We keep being asked for a servo motor that can drive a heavy feed or lifting axis on machine tools and gantries. I want one of our own, about 2,000 a year, costing no more than 1,500 euros to build. It has to give 70 N m continuously at standstill in 40 C air, 230 N m in short bursts, and reach 6,000 rpm on quick moves. It runs from a 400 V three-phase drive in the cabinet. Customers won't give us a fan or coolant lines, but they do bolt it to a heavy iron frame. If the power goes, the axis must not drop: it needs a built-in brake that holds 70 N m without supply, with 24 V available to release it. After a shutdown it must still know its position, over at least 3,000 turns.

The machines are already drilled, so the mounting is fixed: 192 mm square flange to FF215, 180 j6 spigot 4 mm high, four 14 mm holes on a 215 mm circle, M12 socket cap screws put in from the motor's side. The shaft end is 38 k6 by 80 mm long, no keyway. A pinion or belt can pull sideways on the middle of it with 3,000 N. Bearings should last 20,000 hours at an average of 1,500 rpm, and nobody will grease them.

Behind the flange there's 600 mm. The body has to stay within the 192 mm square, except on one side, where the connections may stand out 80 mm. Power and feedback come on separate cables that must unplug. It gets sprayed with coolant, so IP65. Keep it under 65 kg, and give the fitters something to hook a crane to; that can come off once the motor is in place.

# The design

The frame is fixed at 192 mm square and there is no fan, so torque has to come from length. The other hard cases are the 3,000 N side pull, a brake that works without power, and aluminium seats that grow when the motor is hot.

**Getting 70 N m out of a 192 mm square**

A small motor with a reducer is the obvious alternative. At 3:1 it would have to turn at 18,000 rpm to give 6,000 rpm at the output, and it would add gears and oil. I let the rotor shaft be the output.

The stator is 165 mm outside with a 97 mm bore. With a stack of 259 mm, 70 N m is a shear in the air gap of 70 / (2 x π/4 x 0.097² x 0.259) = 18 kPa. A cautious 12 kPa would need 395 mm of stack and a motor 658 mm long, over the limit. I accept 18 kPa and watch the heat.

There are eight poles and 36 slots. Each phase has six coils in two parallel paths. At 72 A a path carries 36 A in seven 1.12 mm wires, 6.9 mm², so 5.2 A/mm². With 5.4 kg of copper at about 140 C, that makes some 420 W. The flat outside, 4 x 0.192 x 0.426 = 0.33 m², sheds about 200 W at 60 K over the air, less where covers lie over still air. The open grooves and the iron frame at the flange must take the rest. A thermistor in the winding head lets the drive cut back. I estimate 73 N m at 72 A and 236 N m at 270 A with the magnets at 100 C; both need testing.

At 6,000 rpm the field alternates at 400 Hz, where 0.35 mm sheets would lose less. They would also mean 740 sheets in each stack instead of 518. Since top speed is for quick moves only, the cost aim decides for 0.5 mm M400-50A, stamped in progressive dies.

The rotor carries 56 surface magnets in seven rows, each turned 5/7 degree from the last, so that together the rows share out one 5 degree cogging period. At 6,000 rpm a 41 g magnet at 44 mm radius pulls outward with about 710 N. Eight of them put 8 x 710 / 2π = 900 N into a glass band of 0.5 x 37 mm, about 50 MPa. The air gap over the band is 1 mm.

The core is pressed on the shaft with 0.06 mm of interference. Counting only the 2.5 mm of iron inside the lightening holes, the pressure is 206,000 x 0.06 / 96 x (1 - 48²/53²) = 23 MPa. At a friction of 0.12 over 259 mm that carries about 2,600 N m, so no key is needed.

**A long body without draft**

The housing is 426 mm long. Cast with 1 degree of draft, its bore would change by 7.4 mm on the radius, more than its 5 mm wall. I extrude it in 6063-T6, which also gives the screw channels and the open corners for the M12 screws without machining. An 18 mm screw head has 2 mm to the corner's walls. On three sides ducts take out about 2.8 kg of metal, and stamped covers keep chips out of them. The air in the ducts is nearly still, so they do little for cooling.

The stack is shrunk in by 0.09 mm. Over 80 K the aluminium outgrows the iron by about 0.15 mm, so a plain shrink fit would be loose at 100 C. The stack therefore goes in wet with epoxy that cures at 150 C. The film fills the play that the heat has opened, and about 0.1 mm of grip should remain at 100 C.

The two shields are gravity die castings in A356, turned where they fit. The small bearing cap, encoder cover and connector lid are thin enough for pressure die casting in A380.

**The side pull and hot bearing seats**

The bearing centres are 436 mm apart and the load acts 67.5 mm ahead of the front one. It takes 3,000 x 503.5 / 436 = 3,460 N and the rear one 460 N. A 6209, at about 33 kN dynamic rating, would reach about 10,000 hours at 1,500 rpm. A 6309, at about 53 kN, gives (53/3.46)³ million turns, about 40,000 hours. At the rear a 6207, at about 25 kN, gives (25/0.46)³ million turns, over a million hours.

The C45 shaft sees 22 MPa of bending at the shoulder of its 38 mm end (120 N m), and 21 MPa of torsion at 230 N m: 43 MPa together. That is nominal, and the shoulder is sharp, but three times as much, 129 MPa, is still well under the 250 MPa or so that C45 bears in lasting bending. The front circlip's groove gets less, 34 MPa nominal. Taken as 48 mm thick throughout, it bows by about 0.05 mm between the bearings, small against the 1 mm gap.

The front bearing locates the shaft, held by a circlip and a screwed retainer. The rear one slides against a wave spring, since housing and shaft grow by different amounts. Both sit in steel liners. The rear liner is shrunk in by 0.10 mm and loses 0.08 mm of that at 103 C. Tolerances can take the rest, so it must be bonded. The front liner is larger, would lose its 0.09 mm at about 88 C, and so is bonded as well.

The seal's lip runs at π x 0.045 x 100 = 14 m/s, too fast for nitrile, so it is FKM. Its track on the shaft must be hardened.

**A brake that the rotor passes through**

Behind the rear bearing, the brake would need a sealed casting of its own and a longer shaft to the encoder. I place it between winding and rear bearing, inside the housing. The price is that the rotor has to be guided through it during assembly. Magnet body, armature, disc and counterplate, with bores of 74 mm and more, all clear the 72 mm bearing, so the rear shield comes off with the brake in it.

Nine springs give 250 N each, 2,250 N in all. On two faces at 61.5 mm radius, with a friction of 0.4, that holds 2 x 0.4 x 2,250 x 0.0615 = 110 N m. It still holds 70 N m at 0.26. Three sleeves with shims set the 0.2 mm gap; a shim comes out as the linings wear. Magnet body and hub are turned, and the plates are laser-cut and ground.

**Encoder, leads and closing up**

A bought optical multiturn encoder counts 4,096 turns. Its taper seats in the shaft's end, and a 0.4 mm spring-steel tether keeps the body from turning but gives with runout. Its lead runs through cap, rear shield and a groove past the brake. It meets the phase, brake and thermistor leads at a window under the connector housing, whose lid parts at 37 degrees so that the contacts can be latched by hand. Power and feedback each have a socket.

The wound stator goes into the hot housing first. The rear shield follows with the brake built on it and its plugs led up through the window. The brake is released with 24 V, and the rotor, carrying the front shield, enters from the front on both its centres. Cap, encoder and connectors come last, so the encoder can be changed by taking off one cover.

**Against the brief**

Six changes called for here are not yet in the model: it still has coils of seven turns of seven wires, a js6 spigot, the 80 A power socket pointing sideways, an unhardened seal track, an unbonded rear liner and an outside without a minus tolerance.

- 70 N m continuous and 230 N m peak: to be tested, also at the worst stop, where one phase carries √2 times its current. First the way out for the other 220 W must be worked out. If either torque falls short, the stack must grow: 78 mm of length are left, but at about 0.15 kg per mm the 7 kg of mass left allow only some 45 mm. The turns must then be worked out anew, as a longer stack makes more voltage. Continuous torque falls with speed.
- 6,000 rpm: missed cold, to be tested hot. At 1.01 N m/A the winding makes √3 x 0.338 x 628 = 367 V hot, and about 400 V cold, so the drive has little voltage left there hot and none cold. Before release each coil must have six turns of eight wires instead of seven of seven, which makes 6/7 x 400 = 343 V cold and hardly changes the copper loss; the current rises to 7/6 x 72 = 84 A, so the 80 A power socket must grow, and perhaps the drive; the buyer must be asked if it gives 315 A at peak. Mains a tenth low give only 360 V, so the voltage that the inductance takes must be worked out, and the speed is to be tested there too.
- Brake, 70 N m: met by calculation, 110 N m at a friction of 0.4. It is slow to release: I estimate 0.18 s, and 0.43 s when hot, worn and on low supply, so the drive should wait 0.45 s. Its screw holes leave 1.7 mm of metal at the magnet body's rim, and the spring pockets 1.5 mm, and 1 mm toward the coil, to be proved on a first piece.
- 24 V release: to be tested. I estimate 4,400 N of pull, hot and on low supply, against the springs' 2,250 N.
- Position over 3,000 turns: met, 4,096. The encoder's room may reach 90 to 99 C, to be tested; the encoder bought must be rated for it.
- Flange, bolt holes and shaft end: met, 192 mm square, four 14 mm holes on 215 mm, and 38.002 to 38.018 mm (k6) by 80 mm.
- Spigot: height met; diameter missed by a hair. It is turned to js6, ±0.0125 mm, so it may end 0.0015 mm under j6. The tolerance must become j6 itself, +0.014/-0.011 mm, which costs nothing.
- Side load: met, 3 x 43 = 129 MPa with notch and peak torque, against about 250 MPa.
- Bearings, 20,000 hours: met for fatigue, about 40,000 hours. Grease life when hot must be worked out from the maker's chart at the temperature tested; if short, it takes a high-temperature grease.
- Length: met, 522 of 600 mm behind the flange.
- Body within the square: 192 mm as drawn, so extrusion tolerance and paint must go inward. Connections: height met, 69 mm proud; sideways missed. The power socket points sideways and ends 27 mm inside the square's edge, so the customer's plug and cable will reach past it. It must point along the motor instead, which takes a new connector base and lid; with the larger socket these must still stay within the 80 mm.
- Lifting: two M8 eyes, whose threads in the housing's fins are to be load tested. One reaches 7 mm past the square. They stand in two of the open corners, so the other two flange screws go in first and the eyes are then unscrewed.
- Mass: met. The nominal figure is 55 kg, and my sum over the pieces is 58 kg.
- Unplugging cables: met, two separate sockets.
- IP65: to be tested.
- Cost: not costed; it must be summed against the 1,500 euros before release. The extruded housing, 0.5 mm sheets and gravity dies for the shields serve it.

design.py (build123d, millimetres) builds the pieces and their assembly, and ends with product, the parts list, where each made piece names the folder of its shop programs. Its other words: bodies: what moves as one, the first standing still; joins: how the copies of a body hold; joints: a tree, each at 0 in the pose drawn; after: joints that move first; stops: copies that meet at the end of a range; springs: their two ends; cables: drawn only; order: each copy with the way it comes from, and how far; show: about six seconds of the product at work; stands: false if it is held, hung or bolted down; mounted: what a wall, door or bench holds; yearly: how many are made in a year; spec: the ratings, loads, sizes and flows of such a product; drives: what moves each axis; tools: tool points with their payload; tolerances: datums, sizes and fits that matter, by piece. Part 1 of 3:

FILE: design.py
"""Permanent-magnet servo motor, frame 115 C: 70 N m, with holding brake and multiturn encoder.

Round pieces are drawn about z, which runs from the flange face to the rear; +y is the connector side.
Turned outlines are lists of (radius, z); a third number is the chamfer, or on a casting the radius, at that corner.
"""
from functools import cache
from math import acos, cos, degrees, dist, pi, radians, sin, sqrt, tan

from build123d import *


def polar(radius, angle):
    return radius * cos(radians(angle)), radius * sin(radians(angle))


def corners(x, y):
    return [(x, y), (-x, y), (-x, -y), (x, -y)]


PITCH = {2.5: 0.45, 3: 0.5, 4: 0.7, 5: 0.8, 6: 1, 8: 1.25, 12: 1.75}  # ISO 261 coarse threads
TAP_DRILL = {2.5: 2.05, 3: 2.5, 4: 3.3, 5: 4.2, 6: 5, 8: 6.8, 12: 10.2}
CLEAR = {2.5: 2.9, 3: 3.4, 4: 4.5, 5: 5.5, 6: 6.6, 8: 9}
POINT = 140  # carbide drills
PLAY, PRESS, SHRINK = 0.04, 0.06, 0.09  # on the diameter: spigots, steel on steel, steel in aluminium
STOCK, DIE_STOCK = 1.5, 0.5  # machining stock on gravity and on pressure die castings

# Frame
SIZE, LENGTH = 192, 522
HALF = SIZE / 2
FLANGE_T, FLANGE_CORNER, FLANGE_EDGE = 18, 18, 0.8
SPIGOT_D, SPIGOT_H = 180, 4  # IEC 60072 flange FF215, spigot j6
BOLT_D, BOLT_EDGE, BOLTS = 14, 0.5, [polar(215 / 2, 45 + 90 * k) for k in range(4)]
HOUSING_END = 444
HOUSING_L = HOUSING_END - FLANGE_T
REGISTER_D, REGISTER_L = 167, 8
REGISTER_GROOVE_D, REGISTER_GROOVE = 163.9, (2.5, 5.2)  # for an O-ring 164 x 2, from the shield's face
DOWEL_D, DOWEL_L, DOWEL_AT = 4, 12, polar(90, 45)
DOWEL_DEPTH = 7

# Housing section: u runs along a side from its middle, v outward
WALL_R, EXTRUDED_BORE, FRONT_BORE = 87.5, 161, 163  # the front bore leaves a machined shoulder for the stator
BAND_U, STRIP_U, LIP_U = 36, 41.5, 47
FIN_U, OUTER_FIN_U = (53, 55.4), (62.6, 65)
GROOVE_V, CORNER_R = 83, 10.5
CHANNEL_U, CHANNEL_V, CHANNEL_SLIT = 58.5, 78, 4
SHIELD_SCREWS, SHIELD_THREAD, SHIELD_SEAT_D = corners(CHANNEL_V, CHANNEL_U), 19, 14
SHIELD_GRIP, REAR_PLATE, FLANGE_SINK = 9.5, 10.5, 8.5
COVER_T, JOGGLE, JOGGLE_ANGLE, COVER_BEND_R = 1, 1.5, 35, 1
COVER_U, STRIP_SHORT, TAB_U = 43.8, 4.5, 35.4
TAB_SCREW_U, TAB_SCREW_V, TAB_V, TAB_R = 26, 88.5, 83.5, 87.5
TAB_THREAD, TAB_HOLE = 8.5, 3.8
COVER_SIDES = (0, 180, 270)
EYE_V, EYE_THREAD, EYE_TURN = 85.5, 15, 12  # the thread crosses the slit and bears in two fins
EYES = [(EYE_V, 326), (-EYE_V, 150)]  # (x, z)
PLATE_Z, PLATE_SIZE = 250, (80, 45, 0.5)

# Stator, all. The stack is shrunk in and bonded: it goes into the hot housing wet with epoxy, which cures at 150 C in the 0.15 of play
# that the heat has opened. The cured film adds to the shrink: the seat is 0.24 tight at 20 C, and still 0.11 with the housing at 100 C.
STATOR_D, BORE_D, STACK_Z, STACK_L = 165, 97, 85, 259
LAMINATION = 0.5
SHEETS = round(STACK_L / LAMINATION)
STACK_END = STACK_Z + STACK_L
SLOTS, TOOTH_W, SLOT_MOUTH = 36, 4.4, 2.4
SLOT_STEP = 360 / SLOTS
TIP_R, WEDGE_R, COPPER_R, SLOT_R, SLOT_CORNER = 49.4, 50.2, 51.5, 73.5, 1.5
MARK_W, MARK_R = 4, 81  # the notch that clocks the sheets on the stacking jig
LINER_T, LINER_OVER, WEDGE_LAP = 0.3, 4, 4  # the wedge's legs lap inside the liner: 5 of creepage from wire to tooth
STATOR_TURN = -28  # brings the three leads under the window
# A coil is 7 turns of 7 wires of 1.12: 48 mm2 of copper, which fills 40% of a slot and 68% of a head. The heads keep 6 from shields and brake.
TIERS = {"U": (69, 76.5), "V": (60, 68), "W": (50.5, 59)}  # radii between which each phase's heads lie
HEAD_W = {"U": 10, "V": 9.5, "W": 9}
PHASE_SLOT = {"U": 0, "V": 6, "W": 12}
HEAD_FOOT, HEAD_LOW, HEAD_HIGH, HEAD_BEND = 11, 23, 34, 6
COILS = [(0, 5, HEAD_HIGH), (1, 4, HEAD_LOW), (9, 14, HEAD_LOW)]  # slot, slot, height of the head; twice round
STAR_ANGLE = 26.5 * SLOT_STEP
LACINGS = [SLOT_STEP * (slot + 2.5 + side) for slot in range(0, SLOTS, 6) for side in (-1, 1)]

# Rotor, all. With the magnets at 100 C, 72 A give 73 N m and 270 A give 236 N m; cold, the winding makes 400 V at 6000 rpm.
POLES, MAGNET_ROWS, MAGNET_W, MAGNET_SEAT = 8, 7, 32, 41.5
MAGNET_L, SEAT_W = STACK_L / MAGNET_ROWS, MAGNET_W + 0.2
SKEW = 5 / MAGNET_ROWS  # one cogging period over the stack
ROTOR_D, MAGNET_D, CORE_D, CORE_BORE = 95, 94, 92, 48
LIGHTENING_D, LIGHTENING_R = 13, 33
BALANCE_T = 6

# Bearings and seal, all
FRONT_BEARING, FRONT_BEARING_Z = (45, 100, 25), 15  # 6309: bore, outside, width
REAR_BEARING, REAR_BEARING_Z = (35, 72, 17), 455  # 6207
FRONT_BEARING_END, REAR_BEARING_END = FRONT_BEARING_Z + FRONT_BEARING[2], REAR_BEARING_Z + REAR_BEARING[2]
SEAL, SEAL_SEAT_L = (45, 72, 8), 8.4  # DIN 3760 AS; FKM for 14 m/s at the lip, greased between its lips
SEAL_Z = 1.5  # the seal and the shield's centre lie behind the shaft's shoulder, so that a seated hub turns clear
FRONT_LINER_D, LINER_LIP = 110, 2.5
FRONT_LINER_Z = FRONT_BEARING_Z - LINER_LIP
HUB_END = FRONT_BEARING_END - 0.15  # the outer ring stands proud, so the retainer clamps it and the liner's lip against the shield
RETAINER_D, RETAINER_BORE, RETAINER_T, RETAINER_EAR = 116, 88, 5, 19
RETAINER_R, RETAINER_THREAD, RETAINER_HEAD = 62, 12.5, 11.2
RETAINER_SCREWS = [polar(RETAINER_R, 90 * k) for k in range(4)]
REAR_LINER_D, WAVE_H = 80, 3
CLIP_45, CLIP_42, CLIP_35 = (42.5, 1.75, 4.7), (39.5, 1.75, 4.5), (33, 1.5, 3.9)  # DIN 471: groove, thickness, width

# Brake, all. Nine springs press with 2250 N at a radius of 61.5: 110 N m at the lining's friction of 0.4, and 70 N m down to 0.26.
# Shims set the gap to 0.2, and are taken out as the linings wear. Hot, and with its supply a tenth low, the coil (700 ampere-turns)
# pulls with 4400 N across 0.2 and 2650 N across 0.4: it releases up to a gap of 0.45.
# Magnet body, armature and the disc's teeth are wider than the rear bearing, so the rear shield goes on and comes off with the brake in it.
BRAKE_D, BRAKE_BORE, BRAKE_L, BRAKE_SEAT = 154, 74, 40, 452
COIL_RADII, COIL_DEPTH, COIL_LEAD_ANGLE, COIL_LEAD_Z, COIL_LEAD_D = (48.5, 63.5), 31, 70, 6, 5
LEAD_GROOVE_W, LEAD_GROOVE_R, LEAD_FLAT = 8, 69.5, 75  # the leads' way past the magnet body and the plates
BRAKE_GAP, ARMATURE_T, DISC_T, COUNTERPLATE_T = 0.2, 9.6, 8, 5.6  # the plates are ground from 10 and 6
BRAKE_Z = BRAKE_SEAT - BRAKE_L
ARMATURE_Z = BRAKE_Z - BRAKE_GAP - ARMATURE_T
DISC_Z = ARMATURE_Z - DISC_T
DISC_D, LINING_D, DISC_NECK_D, DISC_NECK_L = 132, 114, 92, 6
COUNTERPLATE_D, COUNTERPLATE_BORE = 160, 96
SLEEVE_D, SHIM_T = 10, 0.3
SLEEVE_L = BRAKE_Z - DISC_Z - SHIM_T
BRAKE_SCREW_R, BRAKE_ANGLES, BRAKE_SCREW_L, BRAKE_THREAD = 72, (60, 180, 300), 75, 13.5
BRAKE_SCREWS = [polar(BRAKE_SCREW_R, a) for a in BRAKE_ANGLES]
SPRING_D, SPRING_WIRE, SPRING_COILS, SPRING_FREE = 10.4, 2, 11, 42.2
POCKET_D, POCKET_DEPTH, SPRINGS = 11, 32, [polar(70, 40 * k) for k in range(9)]
SPRING_L = POCKET_DEPTH + BRAKE_GAP
HUB_Z, HUB_L, HUB_BORE, HUB_BOSS_D, HUB_BOSS_L = 370, 30, 42, 58, 14
MODULE, TEETH, BACKLASH, TOOTH_LEAD = 2, 40, 0.1, 1.5
KEY, KEY_DEPTH, KEYWAY_R = (12, 8, 28), 5, 24.3  # DIN 6885 A
KEY_Z, KEYWAY_W = HUB_Z + HUB_L / 2, KEY[0] - 0.04  # P9 in the shaft

# Rear end
NECK_END, CAP_T, COVER_D = 480, 5, 110.4
ENCODER_Z = NECK_END + CAP_T
LUG_R, LUG_D, LUG_L, LUG_THREAD = 61, 9, 28, 9
LUG_ANGLES = [45 + 90 * k for k in range(4)]
LUGS = [polar(LUG_R, a) for a in LUG_ANGLES]
LOBES = corners(51, 78)
CAP_RIM_D, CAP_RIM_H, CAP_GROOVE_D, CAP_SEAL_R = 104, 5, 101.7, 51.3
CAP_SCREWS, CAP_THREAD = [polar(44, a) for a in (30, 150, 270)], 8.5
LEAD_SLOT, LEAD_SLOT_AT = (13, 6), (0, 44.5)  # passes the encoder lead with its plug on
TETHER_T, TETHER_RADII, TETHER_OUTER, TETHER_INNER = 0.4, (26.5, 37), 42, 22
TETHER_EYE, TETHER_POST, TETHER_SLIT, TETHER_ROUND = 9, 5, 1, 0.8
LEAF_L, LEAF_W, INNER_LEAF = 24, 1, 27  # the tether's leaves
TETHER_SCREWS = [(TETHER_OUTER, 0), (-TETHER_OUTER, 0)]
ENCODER_SCREWS = [(0, TETHER_INNER), (0, -TETHER_INNER)]
ENCODER_D, ENCODER_L, POST_H = 58, 21, 3
TAPER_D, TAPER_L, SHAFT_REAR = 9.25, 12, 481  # encoder taper 1:10
ENCODER_SCREW_Z, ENCODER_THREAD = 503, 26
BOARD_T, BOARD_BORE, BOARD_SCREWS = 1.6, 11, [polar(24.5, a) for a in (0, 135, 225)]
BOARD_Z = ENCODER_Z + TETHER_T + ENCODER_L + POST_H
PLUG, PLUG_Y = (13.2, 7, 4.3), 24.5  # JST GH, eight ways
PLUG_LEVEL = BOARD_Z + BOARD_T + PLUG[2] / 2

# Connector housing: its own z points away from the motor, its y toward the flange
BOX, BOX_Z, BOX_LOW, BOX_SLOPE = 70, 372, 6, 37
BOX_FLOOR, BOX_SEAT, BOX_SEAT_D = 5, 4, 10  # the screws' seats are faced bare
GASKET_T, GASKET_SQUEEZED = 0.6, 0.5
# The gasket lies in a recess, and the bare rim round it is screwed down on the bare housing. This rim and the serrated washers
# under the screws of base and lid earth the box and the sockets' shells.
RECESS, RECESS_R, SERRATED_T = 65, 9, 0.6
BOX_SCREWS, BOX_THREAD = [(x, y) for x in (23, -19) for y in (17, -17)], 11
EARTH_SCREW, EARTH_HOLE, EARTH_SPACER_L = (23, 0), 9, 6  # the lug bears on the bare housing through a spacer
WINDOW_X, WINDOW_Y, WINDOW_R, HOUSING_WINDOW_Y = (-13, 15), (-21, 6), 5, (-26, 6)
BRAKE_PLUG, BRAKE_PLUG_AT = (20, 8, 6), (2, 14)
LID_T, HOOD_W, HOOD_H, HOOD_BEVEL = 7, 57, 68.5, (14, 11)
LID_SCREWS, LID_THREAD, SCALLOP_D = [(-10, 30), (-10, -30)], 10, 10  # on the slope
POWER_H, POWER_BORE, POWER_SCREWS = 33, 34, corners(27, 13)
POWER_SHELL, POWER_COLLAR_D, POWER_L, POWER_TAIL = 48, 64, 34, 9
POWER_PINS, SIGNAL_PINS = corners(7, 7), [polar(13.5, 90 * k) for k in range(4)]
FEEDBACK_AT, FEEDBACK_BORE, FEEDBACK_SCREWS = (-13, 14.5), 16, corners(9.9, 9.9)  # M23 flange socket
FEEDBACK_THREAD, FEEDBACK_TAIL, FEEDBACK_WALL, POWER_THREAD, POWER_WALL = 6, 6, 13.5, 9.2, 11


def slope_height(x):
    return BOX_LOW + (BOX / 2 - x) * tan(radians(BOX_SLOPE))


SLOPE = Plane((0, 0, slope_height(0)), x_dir=(cos(radians(BOX_SLOPE)), 0, -sin(radians(BOX_SLOPE))),
              z_dir=(sin(radians(BOX_SLOPE)), 0, cos(radians(BOX_SLOPE))))
POWER_FACE = Plane((-BOX / 2, 0, POWER_H), x_dir=(0, -1, 0), z_dir=(-1, 0, 0))
FEEDBACK_FACE = Plane((FEEDBACK_AT[0], -BOX / 2, FEEDBACK_AT[1]), x_dir=(1, 0, 0), z_dir=(0, -1, 0))
BOX_FACE = Plane((0, HALF, BOX_Z - FLANGE_T), x_dir=(1, 0, 0), z_dir=(0, 1, 0))  # on the housing


# ---------------------------------------------------------------- shared features
def broken(points):
    """The outline with each third number laid out as a chamfer."""
    out = []
    for k, (r, z, *size) in enumerate(points):
        for near in (points[k - 1], points[(k + 1) % len(points)]) if size else ():
            share = size[0] / dist((r, z), near[:2])
            out.append((r + (near[0] - r) * share, z + (near[1] - z) * share))
        if not size:
            out.append((r, z))
    return out


def rounded(points, plane=Plane.XY):
    """A sketch of the outline with each third number as a radius."""
    with BuildSketch() as shape:
        Polygon(*[p[:2] for p in points], align=None)
        for x, y, radius in (p for p in points if len(p) > 2):
            fillet(shape.vertices().sort_by_distance((x, y, 0))[0], radius)
    return plane * shape.sketch


def section(points):
    """The half section of a turned shape."""
    return rounded(broken(points), Plane.XZ)


def drill_depth(d, thread):
    """The full-diameter depth of the core hole under a blind thread."""
    return round(thread + 2.5 * PITCH[d], 1)


def blind(d, depth):
    with BuildPart() as hole:
        revolve(section([(0, 0), (d / 2, 0), (d / 2, -depth), (0, -depth - d / 2 / tan(radians(POINT / 2)))]), Axis.Z)
    return hole.part


def tapped(d, thread):
    """A blind tapped hole that runs down from z = 0."""
    with BuildPart() as hole:
        add(blind(TAP_DRILL[d], drill_depth(d, thread)))
        Cylinder(d / 2, thread, align=(Align.CENTER, Align.CENTER, Align.MAX))
    return hole.part


def ring(outside, inside, length, edge=None):
    size = [edge] if edge else []
    return [(inside / 2, 0, *size), (outside / 2, 0, *size), (outside / 2, length, *size), (inside / 2, length, *size)]


def revolved(points):
    with BuildPart() as piece:
        revolve(section(points), Axis.Z)
    return piece.part


def window(x, y):
    return [(x[0], y[0], WINDOW_R), (x[1], y[0], WINDOW_R), (x[1], y[1], WINDOW_R), (x[0], y[1], WINDOW_R)]


def radial(radius, angle, z):
    """A place whose own z points away from the axis."""
    return Pos(*polar(radius, angle), z) * Rot(0, 0, angle) * Rot(0, 90, 0)


def facing(z):
    """The plane at z, looking toward the flange; x and y stay the piece's."""
    return lambda x, y: Pos(x, y, z) * Rot(180, 0, 0)


# ---------------------------------------------------------------- housing
def housing_section(bore):
    slot_v = HALF - JOGGLE - COVER_T
    with BuildSketch() as ribs:  # half of one side, seen with v along x
        grooves_u = (LIP_U + FIN_U[0]) / 2
        throat = CHANNEL_V + TAP_DRILL[8] / 2 + 0.6
        with Locations((HALF, grooves_u)):
            SlotOverall(2 * (HALF - GROOVE_V), FIN_U[0] - LIP_U)
        add(rounded([(CHANNEL_V, CHANNEL_U - CHANNEL_SLIT / 2), (throat, CHANNEL_U - CHANNEL_SLIT / 2),
                     (HALF - 6, FIN_U[1]), (HALF + 1, FIN_U[1]), (HALF + 1, OUTER_FIN_U[0]), (HALF - 6, OUTER_FIN_U[0]),
                     (throat, CHANNEL_U + CHANNEL_SLIT / 2), (CHANNEL_V, CHANNEL_U + CHANNEL_SLIT / 2)]))
        with Locations((CHANNEL_V, CHANNEL_U)):
            Circle(TAP_DRILL[8] / 2)
        mirror(about=Plane.XZ)
    with BuildSketch() as duct:  # cooling channels under a cover
        with Locations((HALF - 10, 0)):
            Rectangle(22, 2 * STRIP_U)
        Circle(WALL_R, mode=Mode.SUBTRACT)
        for u, width in ((0, 2.6), (12, 2.6), (TAB_SCREW_U, 7)):
            with Locations((HALF - 12, u), (HALF - 12, -u)):
                RectangleRounded(20, width, 1, mode=Mode.SUBTRACT)
        with Locations((slot_v + COVER_T / 2 - 0.2, 0)):
            Rectangle(COVER_T + 0.6, 2 * COVER_U + 1, mode=Mode.ADD)
    with BuildSketch() as pad:  # the connector side is solid, with the covers' outline
        add(rounded([(HALF, BAND_U), (HALF - JOGGLE, BAND_U + 2), (HALF - JOGGLE, STRIP_U), (HALF + 1, STRIP_U), (HALF + 1, BAND_U)]))
        add(rounded([(83, 29, 1.5), (91.5, 29, 1.5), (91.5, 44, 1.5), (76, 44, 1.5)]))
        mirror(about=Plane.XZ)
    with BuildSketch() as profile:
        Rectangle(SIZE, SIZE)
        with Locations(*corners(OUTER_FIN_U[1] + 25, OUTER_FIN_U[1] + 25)):
            RectangleRounded(50, 50, CORNER_R, mode=Mode.SUBTRACT)
        with PolarLocations(0, 4):
            add(ribs.sketch, mode=Mode.SUBTRACT)
        fillet([v for v in profile.vertices() if abs(max(abs(v.X), abs(v.Y)) - HALF) < 0.01], 1)
        for side in COVER_SIDES:
            add(duct.sketch, rotation=side, mode=Mode.SUBTRACT)
        add(pad.sketch, rotation=90, mode=Mode.SUBTRACT)
        Circle(bore / 2, mode=Mode.SUBTRACT)
    return profile.sketch


TAB_SCREWS = [(TAB_SCREW_V * cos(radians(side)) - u * sin(radians(side)), TAB_SCREW_V * sin(radians(side)) + u * cos(radians(side)))
              for side in COVER_SIDES for u in (-TAB_SCREW_U, TAB_SCREW_U)]
STATOR_SEAT = STACK_Z - FLANGE_T
# From the end face inward: 20 degree lead-in for the O-ring, register, lead-in for the stator
REGISTER = [(REGISTER_D / 2 + 0.6, 0), (REGISTER_D / 2, 1.6), (REGISTER_D / 2, REGISTER_L + 1), (FRONT_BORE / 2, REGISTER_L + 4)]
FRONT_ROOM = [*REGISTER, (FRONT_BORE / 2, STATOR_SEAT + 2)]


def make_housing():
    with BuildPart() as housing:
        extrude(housing_section(EXTRUDED_BORE), HOUSING_L)
        revolve(section([(0, 0), *FRONT_ROOM, (0, FRONT_ROOM[-1][1])]), Axis.Z, mode=Mode.SUBTRACT)
        revolve(section([(0, STATOR_SEAT), (STATOR_D / 2, STATOR_SEAT), (STATOR_D / 2, HOUSING_L), (0, HOUSING_L)]), Axis.Z, mode=Mode.SUBTRACT)
        revolve(section([(r, HOUSING_L - z) for r, z in [(0, 0), *REGISTER, (0, REGISTER[-1][1])]]), Axis.Z, mode=Mode.SUBTRACT)
        for place in (facing(0), lambda x, y: Pos(x, y, HOUSING_L)):
            with Locations(*[place(*at) for at in SHIELD_SCREWS]):
                Cylinder(4, 2 * SHIELD_THREAD, mode=Mode.SUBTRACT)
            with Locations(place(*DOWEL_AT)):
                add(blind(DOWEL_D, DOWEL_DEPTH), mode=Mode.SUBTRACT)
        with Locations(*[(*at, HOUSING_L) for at in TAB_SCREWS]):
            add(tapped(3, TAB_THREAD), mode=Mode.SUBTRACT)
        extrude(rounded(window(WINDOW_X, HOUSING_WINDOW_Y), BOX_FACE), 20, dir=(0, -1, 0), mode=Mode.SUBTRACT)
        with Locations(*[BOX_FACE.location * Pos(*at) for at in (*BOX_SCREWS, EARTH_SCREW)]):
            add(tapped(5, BOX_THREAD), mode=Mode.SUBTRACT)
        with Locations(*[Pos(x, OUTER_FIN_U[1], z - FLANGE_T) * Rot(-90, 0, 0) for x, z in EYES]):
            add(tapped(8, EYE_THREAD), mode=Mode.SUBTRACT)
    return housing.part


JOGGLE_U = BAND_U - 0.2  # where the underside of the band turns down


def make_band_cover():
    """x along the motor, z outward from the band's underside. The edges slide under the housing's lips."""
    run, shift = JOGGLE / tan(radians(JOGGLE_ANGLE)), COVER_T * tan(radians(JOGGLE_ANGLE / 2))
    inner, outer, under = COVER_BEND_R, COVER_BEND_R + COVER_T, HALF - COVER_T
    half = [(JOGGLE_U, 0, inner), (JOGGLE_U + run, -JOGGLE, outer), (COVER_U, -JOGGLE), (COVER_U, COVER_T - JOGGLE),
            (JOGGLE_U + run + shift, COVER_T - JOGGLE, inner), (JOGGLE_U + shift, COVER_T, outer)]
    with BuildPart() as cover:
        extrude(rounded(half + [(-u, *rest) for u, *rest in half[::-1]], Plane.YZ), HOUSING_L - STRIP_SHORT, dir=(1, 0, 0))
        extrude(rounded([(HOUSING_L - STRIP_SHORT, 0), (HOUSING_L, 0, inner), (HOUSING_L, TAB_V - under), (HOUSING_L + COVER_T, TAB_V - under),
                         (HOUSING_L + COVER_T, COVER_T, outer), (HOUSING_L - STRIP_SHORT, COVER_T)], Plane.XZ), TAB_U, both=True)
        with BuildSketch(Plane.YZ.offset(HOUSING_L)):
            with Locations((0, -under)):
                Circle(TAB_R)  # clears the rear shield
            with Locations((TAB_SCREW_U, TAB_SCREW_V - under), (-TAB_SCREW_U, TAB_SCREW_V - under)):
                Circle(TAB_HOLE / 2)
        extrude(amount=COVER_T, mode=Mode.SUBTRACT)
    return cover.part


def make_rating_plate():
    with BuildPart() as plate:
        with BuildSketch():
            RectangleRounded(*PLATE_SIZE[:2], 3)
        extrude(amount=PLATE_SIZE[2])
    return plate.part


# ---------------------------------------------------------------- flange shield
REGISTER_R = (REGISTER_D - 2.5 * PLAY) / 2
SWING = 128  # past the corners of either shield
FLANGE_FRONT = [(76, -SPIGOT_H), (SPIGOT_D / 2, -SPIGOT_H, 0.8), (SPIGOT_D / 2, 0), (SWING, 0)]
FLANGE_SEAL_SEAT = [(50, SEAL_Z), (SEAL[1] / 2 + 0.3, SEAL_Z), (SEAL[1] / 2, SEAL_Z + 1.2), (SEAL[1] / 2, SEAL_Z + SEAL_SEAT_L),
                    (33, SEAL_Z + SEAL_SEAT_L), (33, FRONT_LINER_Z + 2)]
FLANGE_REAR = [(74, FLANGE_T + REGISTER_L), (REGISTER_R, FLANGE_T + REGISTER_L, 0.8), (REGISTER_R, FLANGE_T), (SWING, FLANGE_T)]
FLANGE_LINER_SEAT = [(70, HUB_END), (FRONT_LINER_D / 2, HUB_END, 0.8), (FRONT_LINER_D / 2, FRONT_LINER_Z), (30, FRONT_LINER_Z)]
FLANGE_GROOVE = [FLANGE_T + z for z in REGISTER_GROOVE]


def flange_outline(grow=0.0):
    half = HALF + grow
    return broken([(x, y, FLANGE_CORNER + (2 - sqrt(2)) * grow) for x, y in corners(half, half)])


def flange_casting():
    """Gravity die casting, parted at the front of the plate."""
    with BuildPart() as casting:
        extrude(rounded(flange_outline(STOCK + 0.4), Plane.XY.offset(-STOCK)), FLANGE_T + 2 * STOCK, dir=(0, 0, 1), taper=2)
        Cylinder(88, 60, mode=Mode.SUBTRACT)
        revolve(rounded([(31, -STOCK), (46, -STOCK, 2), (48, 2, 2), (78, 2, 3), (80.5, -SPIGOT_H - STOCK), (91.3, -SPIGOT_H - STOCK),
                         (91.6, -STOCK), (91.6, FLANGE_T + STOCK), (85.3, FLANGE_T + STOCK), (85, FLANGE_T + REGISTER_L + STOCK),
                         (77.8, FLANGE_T + REGISTER_L + STOCK), (77, 9, 4), (62.6, 9, 4), (61, HUB_END + STOCK), (53.5, HUB_END + STOCK),
                         (52.2, FRONT_LINER_Z + STOCK, 2), (31.5, FRONT_LINER_Z + STOCK)], Plane.XZ), Axis.Z)
        with BuildSketch(Plane.XY.offset(8)):
            with PolarLocations(69.5, 8):
                Rectangle(22, 6)
        extrude(amount=15, taper=2.5)
        with BuildSketch(Plane.XY.offset(8)):  # bosses for the retainer's screws
            with Locations(*RETAINER_SCREWS):
                Circle(7.2)
        extrude(amount=HUB_END + STOCK - 8, taper=2)
    return casting.part


def make_flange_shield():
    with BuildPart() as flange:
        add(flange_casting())
        revolve(section([*FLANGE_FRONT, (SWING, -9), (76, -9)]), Axis.Z, mode=Mode.SUBTRACT)
        revolve(section([*FLANGE_SEAL_SEAT, (0, FRONT_LINER_Z + 2), (0, -9), (50, -9)]), Axis.Z, mode=Mode.SUBTRACT)
        revolve(section([*FLANGE_REAR, (SWING, 50), (74, 50)]), Axis.Z, mode=Mode.SUBTRACT)
        revolve(section([*FLANGE_LINER_SEAT, (30, 50), (70, 50)]), Axis.Z, mode=Mode.SUBTRACT)
        with Locations((0, 0, FLANGE_GROOVE[0])):
            add(revolved(ring(REGISTER_D + 2, REGISTER_GROOVE_D, FLANGE_GROOVE[1] - FLANGE_GROOVE[0])), mode=Mode.SUBTRACT)
        extrude(rounded(flange_outline()), 60, both=True, mode=Mode.INTERSECT)
        chamfer([e for e in flange.edges().filter_by(GeomType.LINE) if abs(e.center().Z - FLANGE_T) < 0.01 and e.center().length > HALF - 1], FLANGE_EDGE)
        with Locations(*[(*at, FLANGE_T) for at in BOLTS]):
            CounterSinkHole(BOLT_D / 2, BOLT_D / 2 + BOLT_EDGE, FLANGE_T, 90)
        with Locations(*[facing(0)(*at) for at in SHIELD_SCREWS]):
            CounterBoreHole(CLEAR[8] / 2, SHIELD_SEAT_D / 2, FLANGE_SINK, FLANGE_T)
        with Locations((*DOWEL_AT, FLANGE_T)):
            add(blind(DOWEL_D, DOWEL_DEPTH), mode=Mode.SUBTRACT)
        with Locations(*[(*at, HUB_END) for at in RETAINER_SCREWS]):
            add(tapped(5, RETAINER_THREAD), mode=Mode.SUBTRACT)
    return flange.part


FRONT_LINER_L = HUB_END - FRONT_LINER_Z - 0.2
FRONT_SEAT_R = (FRONT_BEARING[1] + 0.04) / 2  # closes by 0.03 when shrunk in, to H6
FRONT_LINER_BORE = [(FRONT_SEAT_R, FRONT_LINER_L, 0.8), (FRONT_SEAT_R, LINER_LIP), (45, LINER_LIP), (45, 0)]


def make_front_liner():  # shrunk in and bonded hot, like the stator
    outside = (FRONT_LINER_D + SHRINK) / 2
    return revolved([(outside, 0, 1), (outside, FRONT_LINER_L), *FRONT_LINER_BORE])


def make_bearing_retainer():
    with BuildPart() as retainer:
        with BuildSketch() as outline:
            Circle(RETAINER_D / 2)
            with Locations(*RETAINER_SCREWS):
                Circle(RETAINER_EAR / 2)
            fillet([v for v in outline.vertices() if min(abs(v.X), abs(v.Y)) > 1], 4)
            Circle(RETAINER_BORE / 2, mode=Mode.SUBTRACT)
        extrude(amount=RETAINER_T)
        with Locations(*[(*at, RETAINER_T) for at in RETAINER_SCREWS]):
            CounterSinkHole(CLEAR[5] / 2, RETAINER_HEAD / 2, RETAINER_T, 90)
    return retainer.part


# ---------------------------------------------------------------- rear shield, from the housing's end
NECK, SEAT, REAR_LINER_Z = NECK_END - HOUSING_END, BRAKE_SEAT - HOUSING_END, REAR_BEARING_Z - HOUSING_END
REAR_FRONT = [(74, -REGISTER_L), (REGISTER_R, -REGISTER_L, 0.8), (REGISTER_R, 0), (SWING - 18, 0)]
REAR_BRAKE_SEAT = [(79, -REGISTER_L), (BRAKE_D / 2 + PLAY, -REGISTER_L, 0.8), (BRAKE_D / 2 + PLAY, SEAT), (34, SEAT)]
REAR_LINER_SEAT = [(70, NECK), (REAR_LINER_D / 2, NECK, 0.6), (REAR_LINER_D / 2, REAR_LINER_Z), (37, REAR_LINER_Z), (37, SEAT - 2)]
REAR_GROOVE = [-z for z in REGISTER_GROOVE[::-1]]
LEAD_SLOT_DEPTH = 17


def rear_casting():
    """Gravity die casting, parted at the front of the plate."""
    top, plate = NECK + STOCK, REAR_PLATE
    with BuildPart() as casting:
        with BuildSketch(Plane.XY.offset(-STOCK)):
            Circle(86.3)
            ears = rounded([(60, 40), (74, 44), (86.5, 52, 6), (86.5, 66.5, 7.5), (64, 66.5, 3), (61.5, 72), (58.5, 89, 8), (44, 87, 7), (36, 72)])
            add(ears)
            add(mirror(ears, Plane.XZ, mode=Mode.PRIVATE))
            mirror(about=Plane.YZ)
        extrude(amount=plate + STOCK, taper=2)
        revolve(rounded([(0, -REGISTER_L - STOCK), (84.8, -REGISTER_L - STOCK), (85.1, -STOCK), (84, -STOCK), (84, plate), (COVER_D / 2 + 0.3, 32, 4),
                         (COVER_D / 2, top), (0, top)], Plane.XZ), Axis.Z)
        with BuildSketch(Plane.XY.offset(top)):
            with PolarLocations(LUG_R - 4, 4, LUG_ANGLES[0]):
                SlotCenterToCenter(8, LUG_D)
        extrude(amount=plate - top, taper=-2)
        with BuildSketch(Plane.XY.offset(plate)):  # behind the brake screws
            with Locations(*BRAKE_SCREWS):
                Circle(7.5)
        extrude(amount=18, taper=2)
        with BuildSketch(Plane.XY.offset(plate)):  # duct for the encoder lead
            with Locations((0, 65)):
                RectangleRounded(26, 36, 5)
        extrude(amount=23.5, taper=2)
        with BuildPart(mode=Mode.SUBTRACT):  # the hollow, less hub and brake ribs
            revolve(rounded([(0, -REGISTER_L - STOCK), (75.7, -REGISTER_L - STOCK), (75.1, 7.5, 4), (50.5, 28, 2.5), (48, SEAT - STOCK),
                             (35.5, SEAT - STOCK), (35, top), (0, top)], Plane.XZ), Axis.Z)
            for angle in BRAKE_ANGLES:
                with BuildSketch(Plane.XY.offset(SEAT - STOCK)):
                    with Locations(Rot(0, 0, angle) * Pos(64, 0)):
                        Rectangle(38, 12)
                extrude(amount=25, taper=-2, mode=Mode.SUBTRACT)
            with BuildSketch(Plane.XY):
                with Locations((0, 58.5)):
                    RectangleRounded(17, 32, 3)
            extrude(amount=28.5, taper=2)
    return casting.part


def make_rear_shield():
    with BuildPart() as shield:
        add(rear_casting())
        revolve(section([*REAR_FRONT, (REAR_FRONT[-1][0], -12), (74, -12)]), Axis.Z, mode=Mode.SUBTRACT)
        revolve(section([*REAR_BRAKE_SEAT, (34, -12), (79, -12)]), Axis.Z, mode=Mode.SUBTRACT)
        revolve(section([*REAR_LINER_SEAT, (0, SEAT - 2), (0, NECK + 3), (70, NECK + 3)]), Axis.Z, mode=Mode.SUBTRACT)
        with Locations((0, 0, REAR_GROOVE[0])):
            add(revolved(ring(REGISTER_D + 2, REGISTER_GROOVE_D, REAR_GROOVE[1] - REAR_GROOVE[0])), mode=Mode.SUBTRACT)
        with Locations(*[(*at, REAR_PLATE) for at in SHIELD_SCREWS]):
            CounterBoreHole(CLEAR[8] / 2, SHIELD_SEAT_D / 2, REAR_PLATE - SHIELD_GRIP, REAR_PLATE)
        with Locations(*LOBES):  # M6 for a fan cowl
            Hole(3)
        with Locations(*[(*at, NECK) for at in LUGS]):
            add(tapped(4, LUG_THREAD), mode=Mode.SUBTRACT)
        with Locations(*[(*at, NECK) for at in CAP_SCREWS]):
            add(tapped(4, CAP_THREAD), mode=Mode.SUBTRACT)
        with BuildSketch(Plane.XY.offset(NECK)):
            with Locations(LEAD_SLOT_AT):
                SlotOverall(*LEAD_SLOT)
        extrude(amount=-LEAD_SLOT_DEPTH, mode=Mode.SUBTRACT)
        with Locations(*[facing(SEAT)(*at) for at in BRAKE_SCREWS]):
            add(tapped(6, BRAKE_THREAD), mode=Mode.SUBTRACT)
        with Locations(facing(0)(*DOWEL_AT)):
            add(blind(DOWEL_D, DOWEL_DEPTH), mode=Mode.SUBTRACT)
    return shield.part


REAR_LINER_L = NECK - REAR_LINER_Z - 0.2
REAR_SHRINK = 0.1  # still tight with the shield hot
REAR_LINER_BORE = REAR_BEARING[1] + 0.08  # closes by 0.05 when shrunk in; the outer ring slides
REAR_LINER = ring(REAR_LINER_D + REAR_SHRINK, REAR_LINER_BORE, REAR_LINER_L, 1)


def make_rear_liner():
    return revolved(REAR_LINER)


# ---------------------------------------------------------------- bearing cap and encoder cover
CAP_SPIGOT = NECK_END - REAR_BEARING_END - WAVE_H
CAP_RIM_R = (CAP_RIM_D - PLAY) / 2
CAP_FRONT = [(28, -CAP_SPIGOT), ((REAR_BEARING[1] - PLAY) / 2, -CAP_SPIGOT, 0.5), ((REAR_BEARING[1] - PLAY) / 2, 0), (70, 0)]
CAP_REAR = [(46, CAP_T + CAP_RIM_H), (CAP_RIM_R, CAP_T + CAP_RIM_H, 0.5), (CAP_RIM_R, CAP_T), (70, CAP_T)]
CAP_INSIDE = [(48.5, CAP_T + CAP_RIM_H + 1), (48.5, CAP_T), (37.5, CAP_T), (37.5, CAP_T - 1.5), (31, CAP_T - 1.5), (31, -CAP_SPIGOT - 1)]
CAP_GROOVE, CAP_SEAL_GROOVE = (CAP_T + 1.5, CAP_T + 3.5), (2, 1.15)  # for O-rings of 1.5


def lug_slots():
    with BuildSketch() as slots:
        with PolarLocations(LUG_R - 3, 4, LUG_ANGLES[0]):
            SlotCenterToCenter(6, LUG_D + 0.6)
    return slots.sketch


def cap_casting():
    """Pressure die casting, parted at the front of the plate."""
    low, top = -CAP_SPIGOT - DIE_STOCK, CAP_T + CAP_RIM_H + DIE_STOCK
    with BuildPart() as casting:
        revolve(rounded([(30.5, low), (36.5, low), (36.8, -DIE_STOCK, 0.8), (COVER_D / 2 + 0.1, -DIE_STOCK), (COVER_D / 2 - 0.1, CAP_T + DIE_STOCK),
                         (52.8, CAP_T + DIE_STOCK, 0.8), (52.5, top), (48, top), (47.7, CAP_T + DIE_STOCK, 0.8), (37, CAP_T + DIE_STOCK),
                         (36.8, CAP_T - 1), (30, CAP_T - 1)], Plane.XZ), Axis.Z)
        extrude(Pos(0, 0, -DIE_STOCK) * lug_slots(), CAP_T + 2 * DIE_STOCK, taper=2)
    return casting.part


def make_bearing_cap():
    with BuildPart() as cap:
        add(cap_casting())
        revolve(section([*CAP_FRONT, (70, -9), (28, -9)]), Axis.Z, mode=Mode.SUBTRACT)
        revolve(section([*CAP_REAR, (70, 14), (46, 14)]), Axis.Z, mode=Mode.SUBTRACT)
        revolve(section([*CAP_INSIDE, (0, CAP_INSIDE[-1][1]), (0, CAP_INSIDE[0][1])]), Axis.Z, mode=Mode.SUBTRACT)
        with Locations((0, 0, CAP_GROOVE[0])):
            add(revolved(ring(CAP_RIM_D + 2, CAP_GROOVE_D, CAP_GROOVE[1] - CAP_GROOVE[0])), mode=Mode.SUBTRACT)
        add(revolved(ring(2 * CAP_SEAL_R + CAP_SEAL_GROOVE[0], 2 * CAP_SEAL_R - CAP_SEAL_GROOVE[0], CAP_SEAL_GROOVE[1])), mode=Mode.SUBTRACT)
        with Locations(*LUGS, *CAP_SCREWS):
            Hole(CLEAR[4] / 2)
        with Locations(*TETHER_SCREWS):
            Hole(1.5)
        with BuildSketch():
            with Locations(LEAD_SLOT_AT):
                SlotOverall(*LEAD_SLOT)
        extrude(amount=CAP_T, mode=Mode.SUBTRACT)
    return cap.part


COVER_L = LENGTH - ENCODER_Z
COVER_SEAT = [(70, 0), (CAP_RIM_D / 2 + 0.4, 0), (CAP_RIM_D / 2, 1.1), (CAP_RIM_D / 2, CAP_RIM_H + 1), (50.5, CAP_RIM_H + 2.5)]


def cover_casting():
    """Pressure die casting, parted at its mouth."""
    with BuildPart() as casting:
        revolve(rounded([(51.6, -DIE_STOCK), (COVER_D / 2, -DIE_STOCK), (COVER_D / 2 - 0.7, COVER_L, 1.5), (12, COVER_L), (11, COVER_L + DIE_STOCK),
                         (0, COVER_L + DIE_STOCK), (0, COVER_L - 2.8), (50.6, COVER_L - 2.8, 1.5)], Plane.XZ), Axis.Z)
        with BuildPart():
            extrude(Pos(0, 0, -DIE_STOCK) * lug_slots(), LUG_L + DIE_STOCK, taper=1)
            Cylinder(53, 2 * COVER_L, mode=Mode.SUBTRACT)
    return casting.part


def make_encoder_cover():
    with BuildPart() as cover:
        add(cover_casting())
        revolve(section([*COVER_SEAT, (0, COVER_SEAT[-1][1]), (0, -2), (70, -2)]), Axis.Z, mode=Mode.SUBTRACT)
        with Locations((0, 0, COVER_L + 1)):
            Cylinder(15, 2, mode=Mode.SUBTRACT)
        with Locations(*LUGS):
            Hole(CLEAR[4] / 2)
    return cover.part


# ---------------------------------------------------------------- connector housing
BOX_FOOT = -GASKET_SQUEEZED  # the rim that stands on the housing


def base_casting():
    """Gravity die casting, parted at its foot. The thick places take the sockets' and the lid's screws in blind holes."""
    edge, pad, top = BOX / 2, BOX / 2 + 2.2, slope_height(-BOX / 2) + 4.5
    with BuildPart() as casting:
        extrude(rounded([(-pad, -pad, 2), (edge, -pad, 2), (edge, edge, 2.5), (-pad, edge, 2)], Plane.XY.offset(BOX_FOOT - STOCK)), top - BOX_FOOT + STOCK, dir=(0, 0, 1), taper=1)
        extrude(rounded([(-26.5, -24, 3), (0, -24, 2), (4, -30.5, 3), (31.5, -30.5, 4), (31.5, 30.5, 4), (4, 30.5, 3), (0, 24, 2), (-26.5, 24, 3)],
                        Plane.XY.offset(top)), top - BOX_FLOOR, dir=(0, 0, -1), taper=1.4, mode=Mode.SUBTRACT)
        fillet([e for e in casting.edges() if abs(e.bounding_box().max.Z - BOX_FLOOR) < 0.01 and e.bounding_box().size.Z < 0.01], 1)
        split(bisect_by=SLOPE.offset(STOCK), keep=Keep.BOTTOM)
    return casting.part


def make_connector_base():
    with BuildPart() as base:
        add(base_casting())
        for face in (SLOPE, POWER_FACE, FEEDBACK_FACE, Plane.YX.offset(-BOX_FOOT)):
            split(bisect_by=face, keep=Keep.BOTTOM)
        with BuildSketch():
            RectangleRounded(RECESS, RECESS, RECESS_R)
        extrude(amount=BOX_FOOT, mode=Mode.SUBTRACT)
        extrude(rounded(window(WINDOW_X, WINDOW_Y)), BOX_FLOOR + 1, dir=(0, 0, 1), mode=Mode.SUBTRACT)
        with Locations(*[(*at, BOX_SEAT + 3) for at in BOX_SCREWS]):
            CounterBoreHole(CLEAR[5] / 2, BOX_SEAT_D / 2, 3, BOX_SEAT + 3)
        with Locations(EARTH_SCREW):
            Cylinder(EARTH_HOLE / 2, 2 * BOX_FLOOR + 1, mode=Mode.SUBTRACT)
        with Locations(*[SLOPE.location * Pos(*at) for at in LID_SCREWS]):
            add(tapped(5, LID_THREAD), mode=Mode.SUBTRACT)
        with Locations(POWER_FACE):
            Hole(POWER_BORE / 2, POWER_WALL)
            with Locations(*POWER_SCREWS):
                add(tapped(4, POWER_THREAD), mode=Mode.SUBTRACT)
        with Locations(FEEDBACK_FACE):
            Hole(FEEDBACK_BORE / 2, FEEDBACK_WALL)
            with Locations(*FEEDBACK_SCREWS):
                add(tapped(2.5, FEEDBACK_THREAD), mode=Mode.SUBTRACT)
    return base.part


LID_FACE = SLOPE.offset(GASKET_SQUEEZED)


def lid_hood(wall):
    """The hood's outside, or with a wall the room in it."""
    front, top, side = BOX / 2 - 1 - wall, HOOD_H - wall, HOOD_W / 2 + 0.5 - (5.5 if wall else 0)
    back = -BOX / 2 + 1 + (5.5 if wall else 0)
    with BuildPart() as hood:
        extrude(rounded([(back - 1, -side, 2), (front, -side, 2), (front, side, 2), (back - 1, side, 2)]), top, dir=(0, 0, 1), taper=1.3)
        with BuildSketch(Plane.XZ):
            Polygon((front - HOOD_BEVEL[0] + wall / 2, top), (front + HOOD_BEVEL[0] + wall / 2, top - 2 * HOOD_BEVEL[1]), (BOX, top), align=None)
        extrude(amount=BOX, both=True, mode=Mode.SUBTRACT)
        if wall:
            fillet([e for e in hood.edges() if e.bounding_box().min.Z > top - 2 * HOOD_BEVEL[1]], 1)
    return hood.part


def lid_casting():
    """Pressure die casting, drawn along z and parted at its sloping face."""
    with BuildPart() as casting:
        with BuildSketch():
            RectangleRounded(BOX + 0.4, BOX + 1, 2.5)
        extrude(amount=HOOD_H, taper=0.7)
        split(bisect_by=LID_FACE.offset(LID_T), keep=Keep.BOTTOM)
        add(lid_hood(0))
        add(lid_hood(3), mode=Mode.SUBTRACT)
        split(bisect_by=LID_FACE.offset(-DIE_STOCK), keep=Keep.TOP)
        fillet([e for e in casting.edges().filter_by(LID_FACE) if e.length > BOX and abs(abs(e.center().Y) - HOOD_W / 2) < 1], 0.6)
    return casting.part

def make_connector_lid():
    with BuildPart() as lid:
        add(lid_casting())
        split(bisect_by=LID_FACE, keep=Keep.TOP)
        with Locations(*[LID_FACE.location * Pos(*at, LID_T + 40) for at in LID_SCREWS]):
            CounterBoreHole(CLEAR[5] / 2, SCALLOP_D / 2, 40, LID_T + 41)
    return lid.part


BASE_GASKET, BASE_GASKET_R = RECESS - 1, RECESS_R - 0.5
NOTCH_X, NOTCH_Y, NOTCH_R = LID_SCREWS[0][0], LID_SCREWS[0][1] - CLEAR[5] / 2, CLEAR[5] / 2
LID_GASKET_SIDE = [(43, 34, 3), (NOTCH_X + NOTCH_R, 34), (NOTCH_X + NOTCH_R, NOTCH_Y, 2.5), (NOTCH_X - NOTCH_R, NOTCH_Y, 2.5), (NOTCH_X - NOTCH_R, 34), (-43, 34, 3)]
LID_GASKET = LID_GASKET_SIDE + [(x, -y, *radius) for x, y, *radius in LID_GASKET_SIDE[::-1]]
LID_GASKET_OPENING = [(x + 1, y, 4) for x, y in corners(37, 24)]


def make_base_gasket():
    with BuildPart() as gasket:
        with BuildSketch():
            RectangleRounded(BASE_GASKET, BASE_GASKET, BASE_GASKET_R)
            add(rounded(window(WINDOW_X, WINDOW_Y)), mode=Mode.SUBTRACT)
            with Locations(*BOX_SCREWS):
                Circle(CLEAR[5] / 2, mode=Mode.SUBTRACT)
            with Locations(EARTH_SCREW):
                Circle(EARTH_HOLE / 2, mode=Mode.SUBTRACT)
        extrude(amount=GASKET_T)
    return gasket.part


def make_lid_gasket():
    with BuildPart() as gasket:
        with BuildSketch():
            add(rounded(LID_GASKET))
            add(rounded(LID_GASKET_OPENING), mode=Mode.SUBTRACT)
        extrude(amount=GASKET_T)
    return gasket.part


# ---------------------------------------------------------------- stator, all
def slot_side(r, less=0.0):
    """Half the width of a slot at r, between teeth with parallel flanks."""
    half = radians(SLOT_STEP / 2)
    return r * tan(half) - (TOOTH_W / 2 + less) / cos(half)


def slot_fill(r, less):
    """The slot from r outward, less a skin."""
    end = SLOT_R - less
    return [(r, -slot_side(r, less)), (end, -slot_side(end, less), SLOT_CORNER - less), (end, slot_side(end, less), SLOT_CORNER - less), (r, slot_side(r, less))]


SLOT = [(BORE_D / 2 - 1, -SLOT_MOUTH / 2), (TIP_R, -SLOT_MOUTH / 2), *slot_fill(WEDGE_R, 0), (TIP_R, SLOT_MOUTH / 2), (BORE_D / 2 - 1, SLOT_MOUTH / 2)]

MARK = [(MARK_R, -MARK_W / 2, 0.5), (STATOR_D / 2 + 0.5, -MARK_W / 2), (STATOR_D / 2 + 0.5, MARK_W / 2), (MARK_R, MARK_W / 2, 0.5)]
MARK_ANGLE = 90 - STATOR_TURN


def make_stator_lamination():
    with BuildPart() as sheet:
        with BuildSketch():
            Circle((STATOR_D + SHRINK) / 2)
            Circle(BORE_D / 2, mode=Mode.SUBTRACT)
            slot = rounded(SLOT)
            with PolarLocations(0, SLOTS):
                add(slot, mode=Mode.SUBTRACT)
            add(rounded(MARK), rotation=MARK_ANGLE, mode=Mode.SUBTRACT)
        extrude(amount=LAMINATION)
    return sheet.part


def make_slot_liner():
    with BuildPart() as liner:
        with BuildSketch(Plane.XY.offset(-LINER_OVER)):
            add(rounded(slot_fill(WEDGE_R + 0.01, 0.01)))
            add(rounded(slot_fill(WEDGE_R - 1, LINER_T)), mode=Mode.SUBTRACT)
        extrude(amount=STACK_L + 2 * LINER_OVER)
    return liner.part


def make_slot_wedge():
    """A U that caps the coil inside the liner."""
    def between(near, far, less):
        return rounded([(near, -slot_side(near, less)), (far, -slot_side(far, less)), (far, slot_side(far, less)), (near, slot_side(near, less))])

    with BuildPart() as wedge:
        with BuildSketch(Plane.XY.offset(-LINER_OVER)):
            add(between(WEDGE_R + 0.01, COPPER_R + WEDGE_LAP, LINER_T + 0.01))
            add(between(COPPER_R, SLOT_R, 2 * LINER_T), mode=Mode.SUBTRACT)
        extrude(amount=STACK_L + 2 * LINER_OVER)
    return wedge.part


@cache
def coil(phase, span, height):
    """One coil over span slots, lying about the x axis with the stack's middle at z = 0."""
    (inner, outer), width = TIERS[phase], HEAD_W[phase]
    angle, end = span * SLOT_STEP / 2, STACK_L / 2
    bend = Rot(0, 0, angle - degrees(2 * HEAD_BEND / (inner + outer)))  # the radius about which the bundle turns into its arch
    level, straight = end + height - width / 2 - HEAD_BEND, end + LINER_OVER + 0.5
    mouth = slot_side(COPPER_R, 2 * LINER_T + 0.1)  # between the wedge's legs
    bundle = [(COPPER_R, -mouth, 0.5), *slot_fill(COPPER_R, LINER_T + 0.01)[1:3], (COPPER_R, mouth, 0.5)]

    def gathered(middle, plane):
        return rounded([(r, middle + side * width / 2, 2.5) for r, side in ((inner, -1), (outer, -1), (outer, 1), (inner, 1))], plane)

    with BuildPart() as loop:
        extrude(Rot(0, 0, angle) * rounded(bundle), straight, dir=(0, 0, 1))
        loft([Rot(0, 0, angle) * rounded(bundle, Plane.XY.offset(straight)), bend * gathered(HEAD_BEND, Plane.XY.offset(end + HEAD_FOOT))], ruled=True)
        extrude(bend * gathered(HEAD_BEND, Plane.XY.offset(end + HEAD_FOOT)), level - end - HEAD_FOOT, dir=(0, 0, 1))
        revolve(bend * gathered(HEAD_BEND, Plane.XY.offset(level)), Axis.X.located(Pos(0, 0, level) * bend), 90)
        revolve(gathered(level + HEAD_BEND, Plane.XZ), Axis.Z, bend.orientation.Z)
        mirror(about=Plane.XZ)
        mirror(about=Plane.XY)
    return loop.part


def make_winding(phase):
    """Two parallel paths of three coils, 21 turns each: single layer, 36 slots, 8 poles. The links between coils and the star tail lie at the rear."""
    # Each coil is drawn as one solid bundle, and the open links between the coils as one ring
    inner, outer = TIERS[phase]
    middle, foot = (inner + outer) / 2, STACK_L + HEAD_FOOT
    with BuildPart() as winding:
        for first, last, height in COILS:
            angle = (PHASE_SLOT[phase] + (first + last) / 2) * SLOT_STEP
            with Locations(Pos(0, 0, STACK_L / 2) * Rot(0, 0, angle), Pos(0, 0, STACK_L / 2) * Rot(0, 0, angle + 180)):
                add(coil(phase, last - first, height))
        with Locations((0, 0, foot + 0.2)):
            add(revolved(ring(2 * middle + 4, 2 * middle - 4, 2)))
        with Locations((*polar(middle, STAR_ANGLE), foot + 1)):
            Cylinder(1.7, HEAD_HIGH - HEAD_FOOT - 0.5, align=(Align.CENTER, Align.CENTER, Align.MIN))
    return winding.part


def make_separator(phase):
    """Lies against the inside of that phase's heads."""
    return revolved(ring(2 * TIERS[phase][0] - 0.04, 2 * TIERS[phase][0] - 0.8, HEAD_HIGH - HEAD_FOOT))


def make_lacing():
    """One turn of cord round a head; z from the end of the stack."""
    inner, outer, cord = TIERS["W"][0], TIERS["U"][1], 1
    with BuildPart() as lacing:
        with BuildSketch(Plane.XZ):
            with Locations(((inner + outer) / 2, (HEAD_FOOT + HEAD_HIGH) / 2)):
                RectangleRounded(outer - inner + 2 * cord, HEAD_HIGH - HEAD_FOOT + 2 * cord, cord + 0.1)
                RectangleRounded(outer - inner + 0.04, HEAD_HIGH - HEAD_FOOT + 0.04, 0.1, mode=Mode.SUBTRACT)
        extrude(amount=0.5, both=True)
    return lacing.part


def make_star_link():
    with BuildPart() as link:
        with BuildSketch():
            with Locations(((TIERS["W"][0] + TIERS["U"][1]) / 2, 0)):
                SlotOverall(TIERS["U"][1] - TIERS["W"][0], 7)
        extrude(amount=2)
    return link.part


def make_thermistor():
    with BuildPart() as bead:
        with BuildSketch():
            SlotOverall(10, 4)
        extrude(amount=3)
    return bead.part


# ---------------------------------------------------------------- rotor
SHAFT_D, SHAFT_L = 38, 80  # k6, without a keyway
CENTRE_THREAD, CENTRE_MOUTH = 28, 18  # DIN 332 DS M12
COLLAR_D, HUB_SHOULDER_D, SEAT_Z = 54, 46, STACK_Z - BALANCE_T
JOURNAL = 0.01  # the middle of k6 over the nominal size
END_R = (SHAFT_D + JOURNAL) / 2
TRACK_R, TRACK_END = (SEAL[0] - 0.05) / 2, FRONT_BEARING_Z - 1  # h9, so that the bearing passes without a scratch
SEAL_LEAD = (1, 2.2)  # 25 degrees, from under the free lip; it leaves a shoulder 2.5 wide
SHAFT_FRONT = [(END_R, -SHAFT_L, 1), (END_R, 0), (TRACK_R - SEAL_LEAD[0], 0), (TRACK_R, SEAL_LEAD[1]), (TRACK_R, TRACK_END),
               ((FRONT_BEARING[0] + JOURNAL) / 2, TRACK_END), ((FRONT_BEARING[0] + JOURNAL) / 2, FRONT_BEARING_END), (COLLAR_D / 2, FRONT_BEARING_END, 0.5)]
SHAFT_BACK = [(COLLAR_D / 2, SEAT_Z, 0.5), ((CORE_BORE + PRESS) / 2, SEAT_Z), ((CORE_BORE + PRESS) / 2, STACK_END + BALANCE_T + 1),
              (HUB_SHOULDER_D / 2, STACK_END + BALANCE_T + 5), (HUB_SHOULDER_D / 2, HUB_Z, 0.3), ((HUB_BORE - 0.02) / 2, HUB_Z), ((HUB_BORE - 0.02) / 2, REAR_BEARING_Z, 0.5),
              ((REAR_BEARING[0] + JOURNAL) / 2, REAR_BEARING_Z), ((REAR_BEARING[0] + JOURNAL) / 2, SHAFT_REAR, 1)]
SHAFT_GROOVES = [(CLIP_45[0], FRONT_BEARING_Z - 1.85, 1.85), (CLIP_42[0], HUB_Z + HUB_L, 1.85), (CLIP_35[0], REAR_BEARING_END, 1.6)]  # diameter, z, width
TAPER = [(TAPER_D / 2 + 0.8, SHAFT_REAR), (TAPER_D / 2 - 0.05, SHAFT_REAR - 1), ((TAPER_D - TAPER_L / 10) / 2, SHAFT_REAR - TAPER_L)]


def make_shaft():
    with BuildPart() as shaft:
        revolve(section([(0, -SHAFT_L), *SHAFT_FRONT, *SHAFT_BACK, *TAPER, (0, SHAFT_REAR - TAPER_L)]), Axis.Z)
        for d, z, width in SHAFT_GROOVES:
            with Locations((0, 0, z)):
                add(revolved(ring(COLLAR_D, d, width)), mode=Mode.SUBTRACT)
        with Locations(facing(-SHAFT_L)(0, 0)):
            add(tapped(12, CENTRE_THREAD), mode=Mode.SUBTRACT)
        revolve(section([(0, -SHAFT_L), (CENTRE_MOUTH / 2, -SHAFT_L), (0, CENTRE_MOUTH / 2 / tan(radians(30)) - SHAFT_L)]), Axis.Z, mode=Mode.SUBTRACT)
        with Locations((0, 0, SHAFT_REAR)):
            add(tapped(5, ENCODER_THREAD), mode=Mode.SUBTRACT)
        with BuildSketch(Plane.YZ.offset(HUB_BORE / 2 - KEY_DEPTH)):
            with Locations((0, KEY_Z)):
                SlotOverall(KEY[2], KEYWAY_W, rotation=90)
        extrude(amount=KEY[1], mode=Mode.SUBTRACT)
    return shaft.part


def make_rotor_lamination():
    with BuildPart() as sheet:
        with BuildSketch():
            Circle(CORE_D / 2)
            Circle(CORE_BORE / 2, mode=Mode.SUBTRACT)
            with PolarLocations(MAGNET_SEAT + 5, POLES):
                Rectangle(10, SEAT_W, mode=Mode.SUBTRACT)
            with PolarLocations(LIGHTENING_R, POLES):
                Circle(LIGHTENING_D / 2, mode=Mode.SUBTRACT)
        extrude(amount=LAMINATION)
    return sheet.part


def make_magnet():  # flat base, curved top
    with BuildPart() as magnet:
        with BuildSketch(Plane.XY.offset(0.05)):
            Circle(MAGNET_D / 2)
            with Locations((MAGNET_SEAT + 5.02, 0)):
                Rectangle(10, MAGNET_W, mode=Mode.INTERSECT)
        extrude(amount=MAGNET_L - 0.1)
    return magnet.part


def make_banding():
    return revolved(ring(ROTOR_D, MAGNET_D + 0.02, STACK_L))


BALANCE_RING = ring(CORE_D - 4, CORE_BORE, BALANCE_T, 0.6)


def make_balance_ring():
    return revolved(BALANCE_RING)


# ---------------------------------------------------------------- brake, all
def teeth(backlash, tip, root):
    """The hub's involute outline, 20 degrees, with a tooth on the x axis."""
    pitch, pressure = MODULE * TEETH / 2, radians(20)
    base = pitch * cos(pressure)

    def flank(r, side):
        roll = acos(min(base / r, 1))
        return polar(r, side * degrees((pi * MODULE / 2 - backlash) / (2 * pitch) + tan(pressure) - pressure - tan(roll) + roll))

    with BuildSketch() as tooth:
        with BuildLine():
            Polyline(flank(base, 1), flank(base - 1, 1), flank(base - 1, -1), flank(base, -1))
            for side in (1, -1):
                ThreePointArc(flank(base, side), flank(pitch, side), flank(tip, side))
            ThreePointArc(flank(tip, 1), (tip, 0), flank(tip, -1))
        make_face()
    with BuildSketch() as wheel:
        Circle(root)
        with PolarLocations(0, TEETH):
            add(tooth.sketch)
    return wheel.sketch


HUB_TIP = MODULE * (TEETH / 2 + 1)
HUB_BLANK = [(HUB_BORE / 2, 0, 0.8), (HUB_BOSS_D / 2, 0, 0.8), (HUB_BOSS_D / 2, HUB_BOSS_L), (HUB_TIP, HUB_BOSS_L, 0.5),
             (HUB_TIP, HUB_L, TOOTH_LEAD), (HUB_BORE / 2, HUB_L, 0.8)]
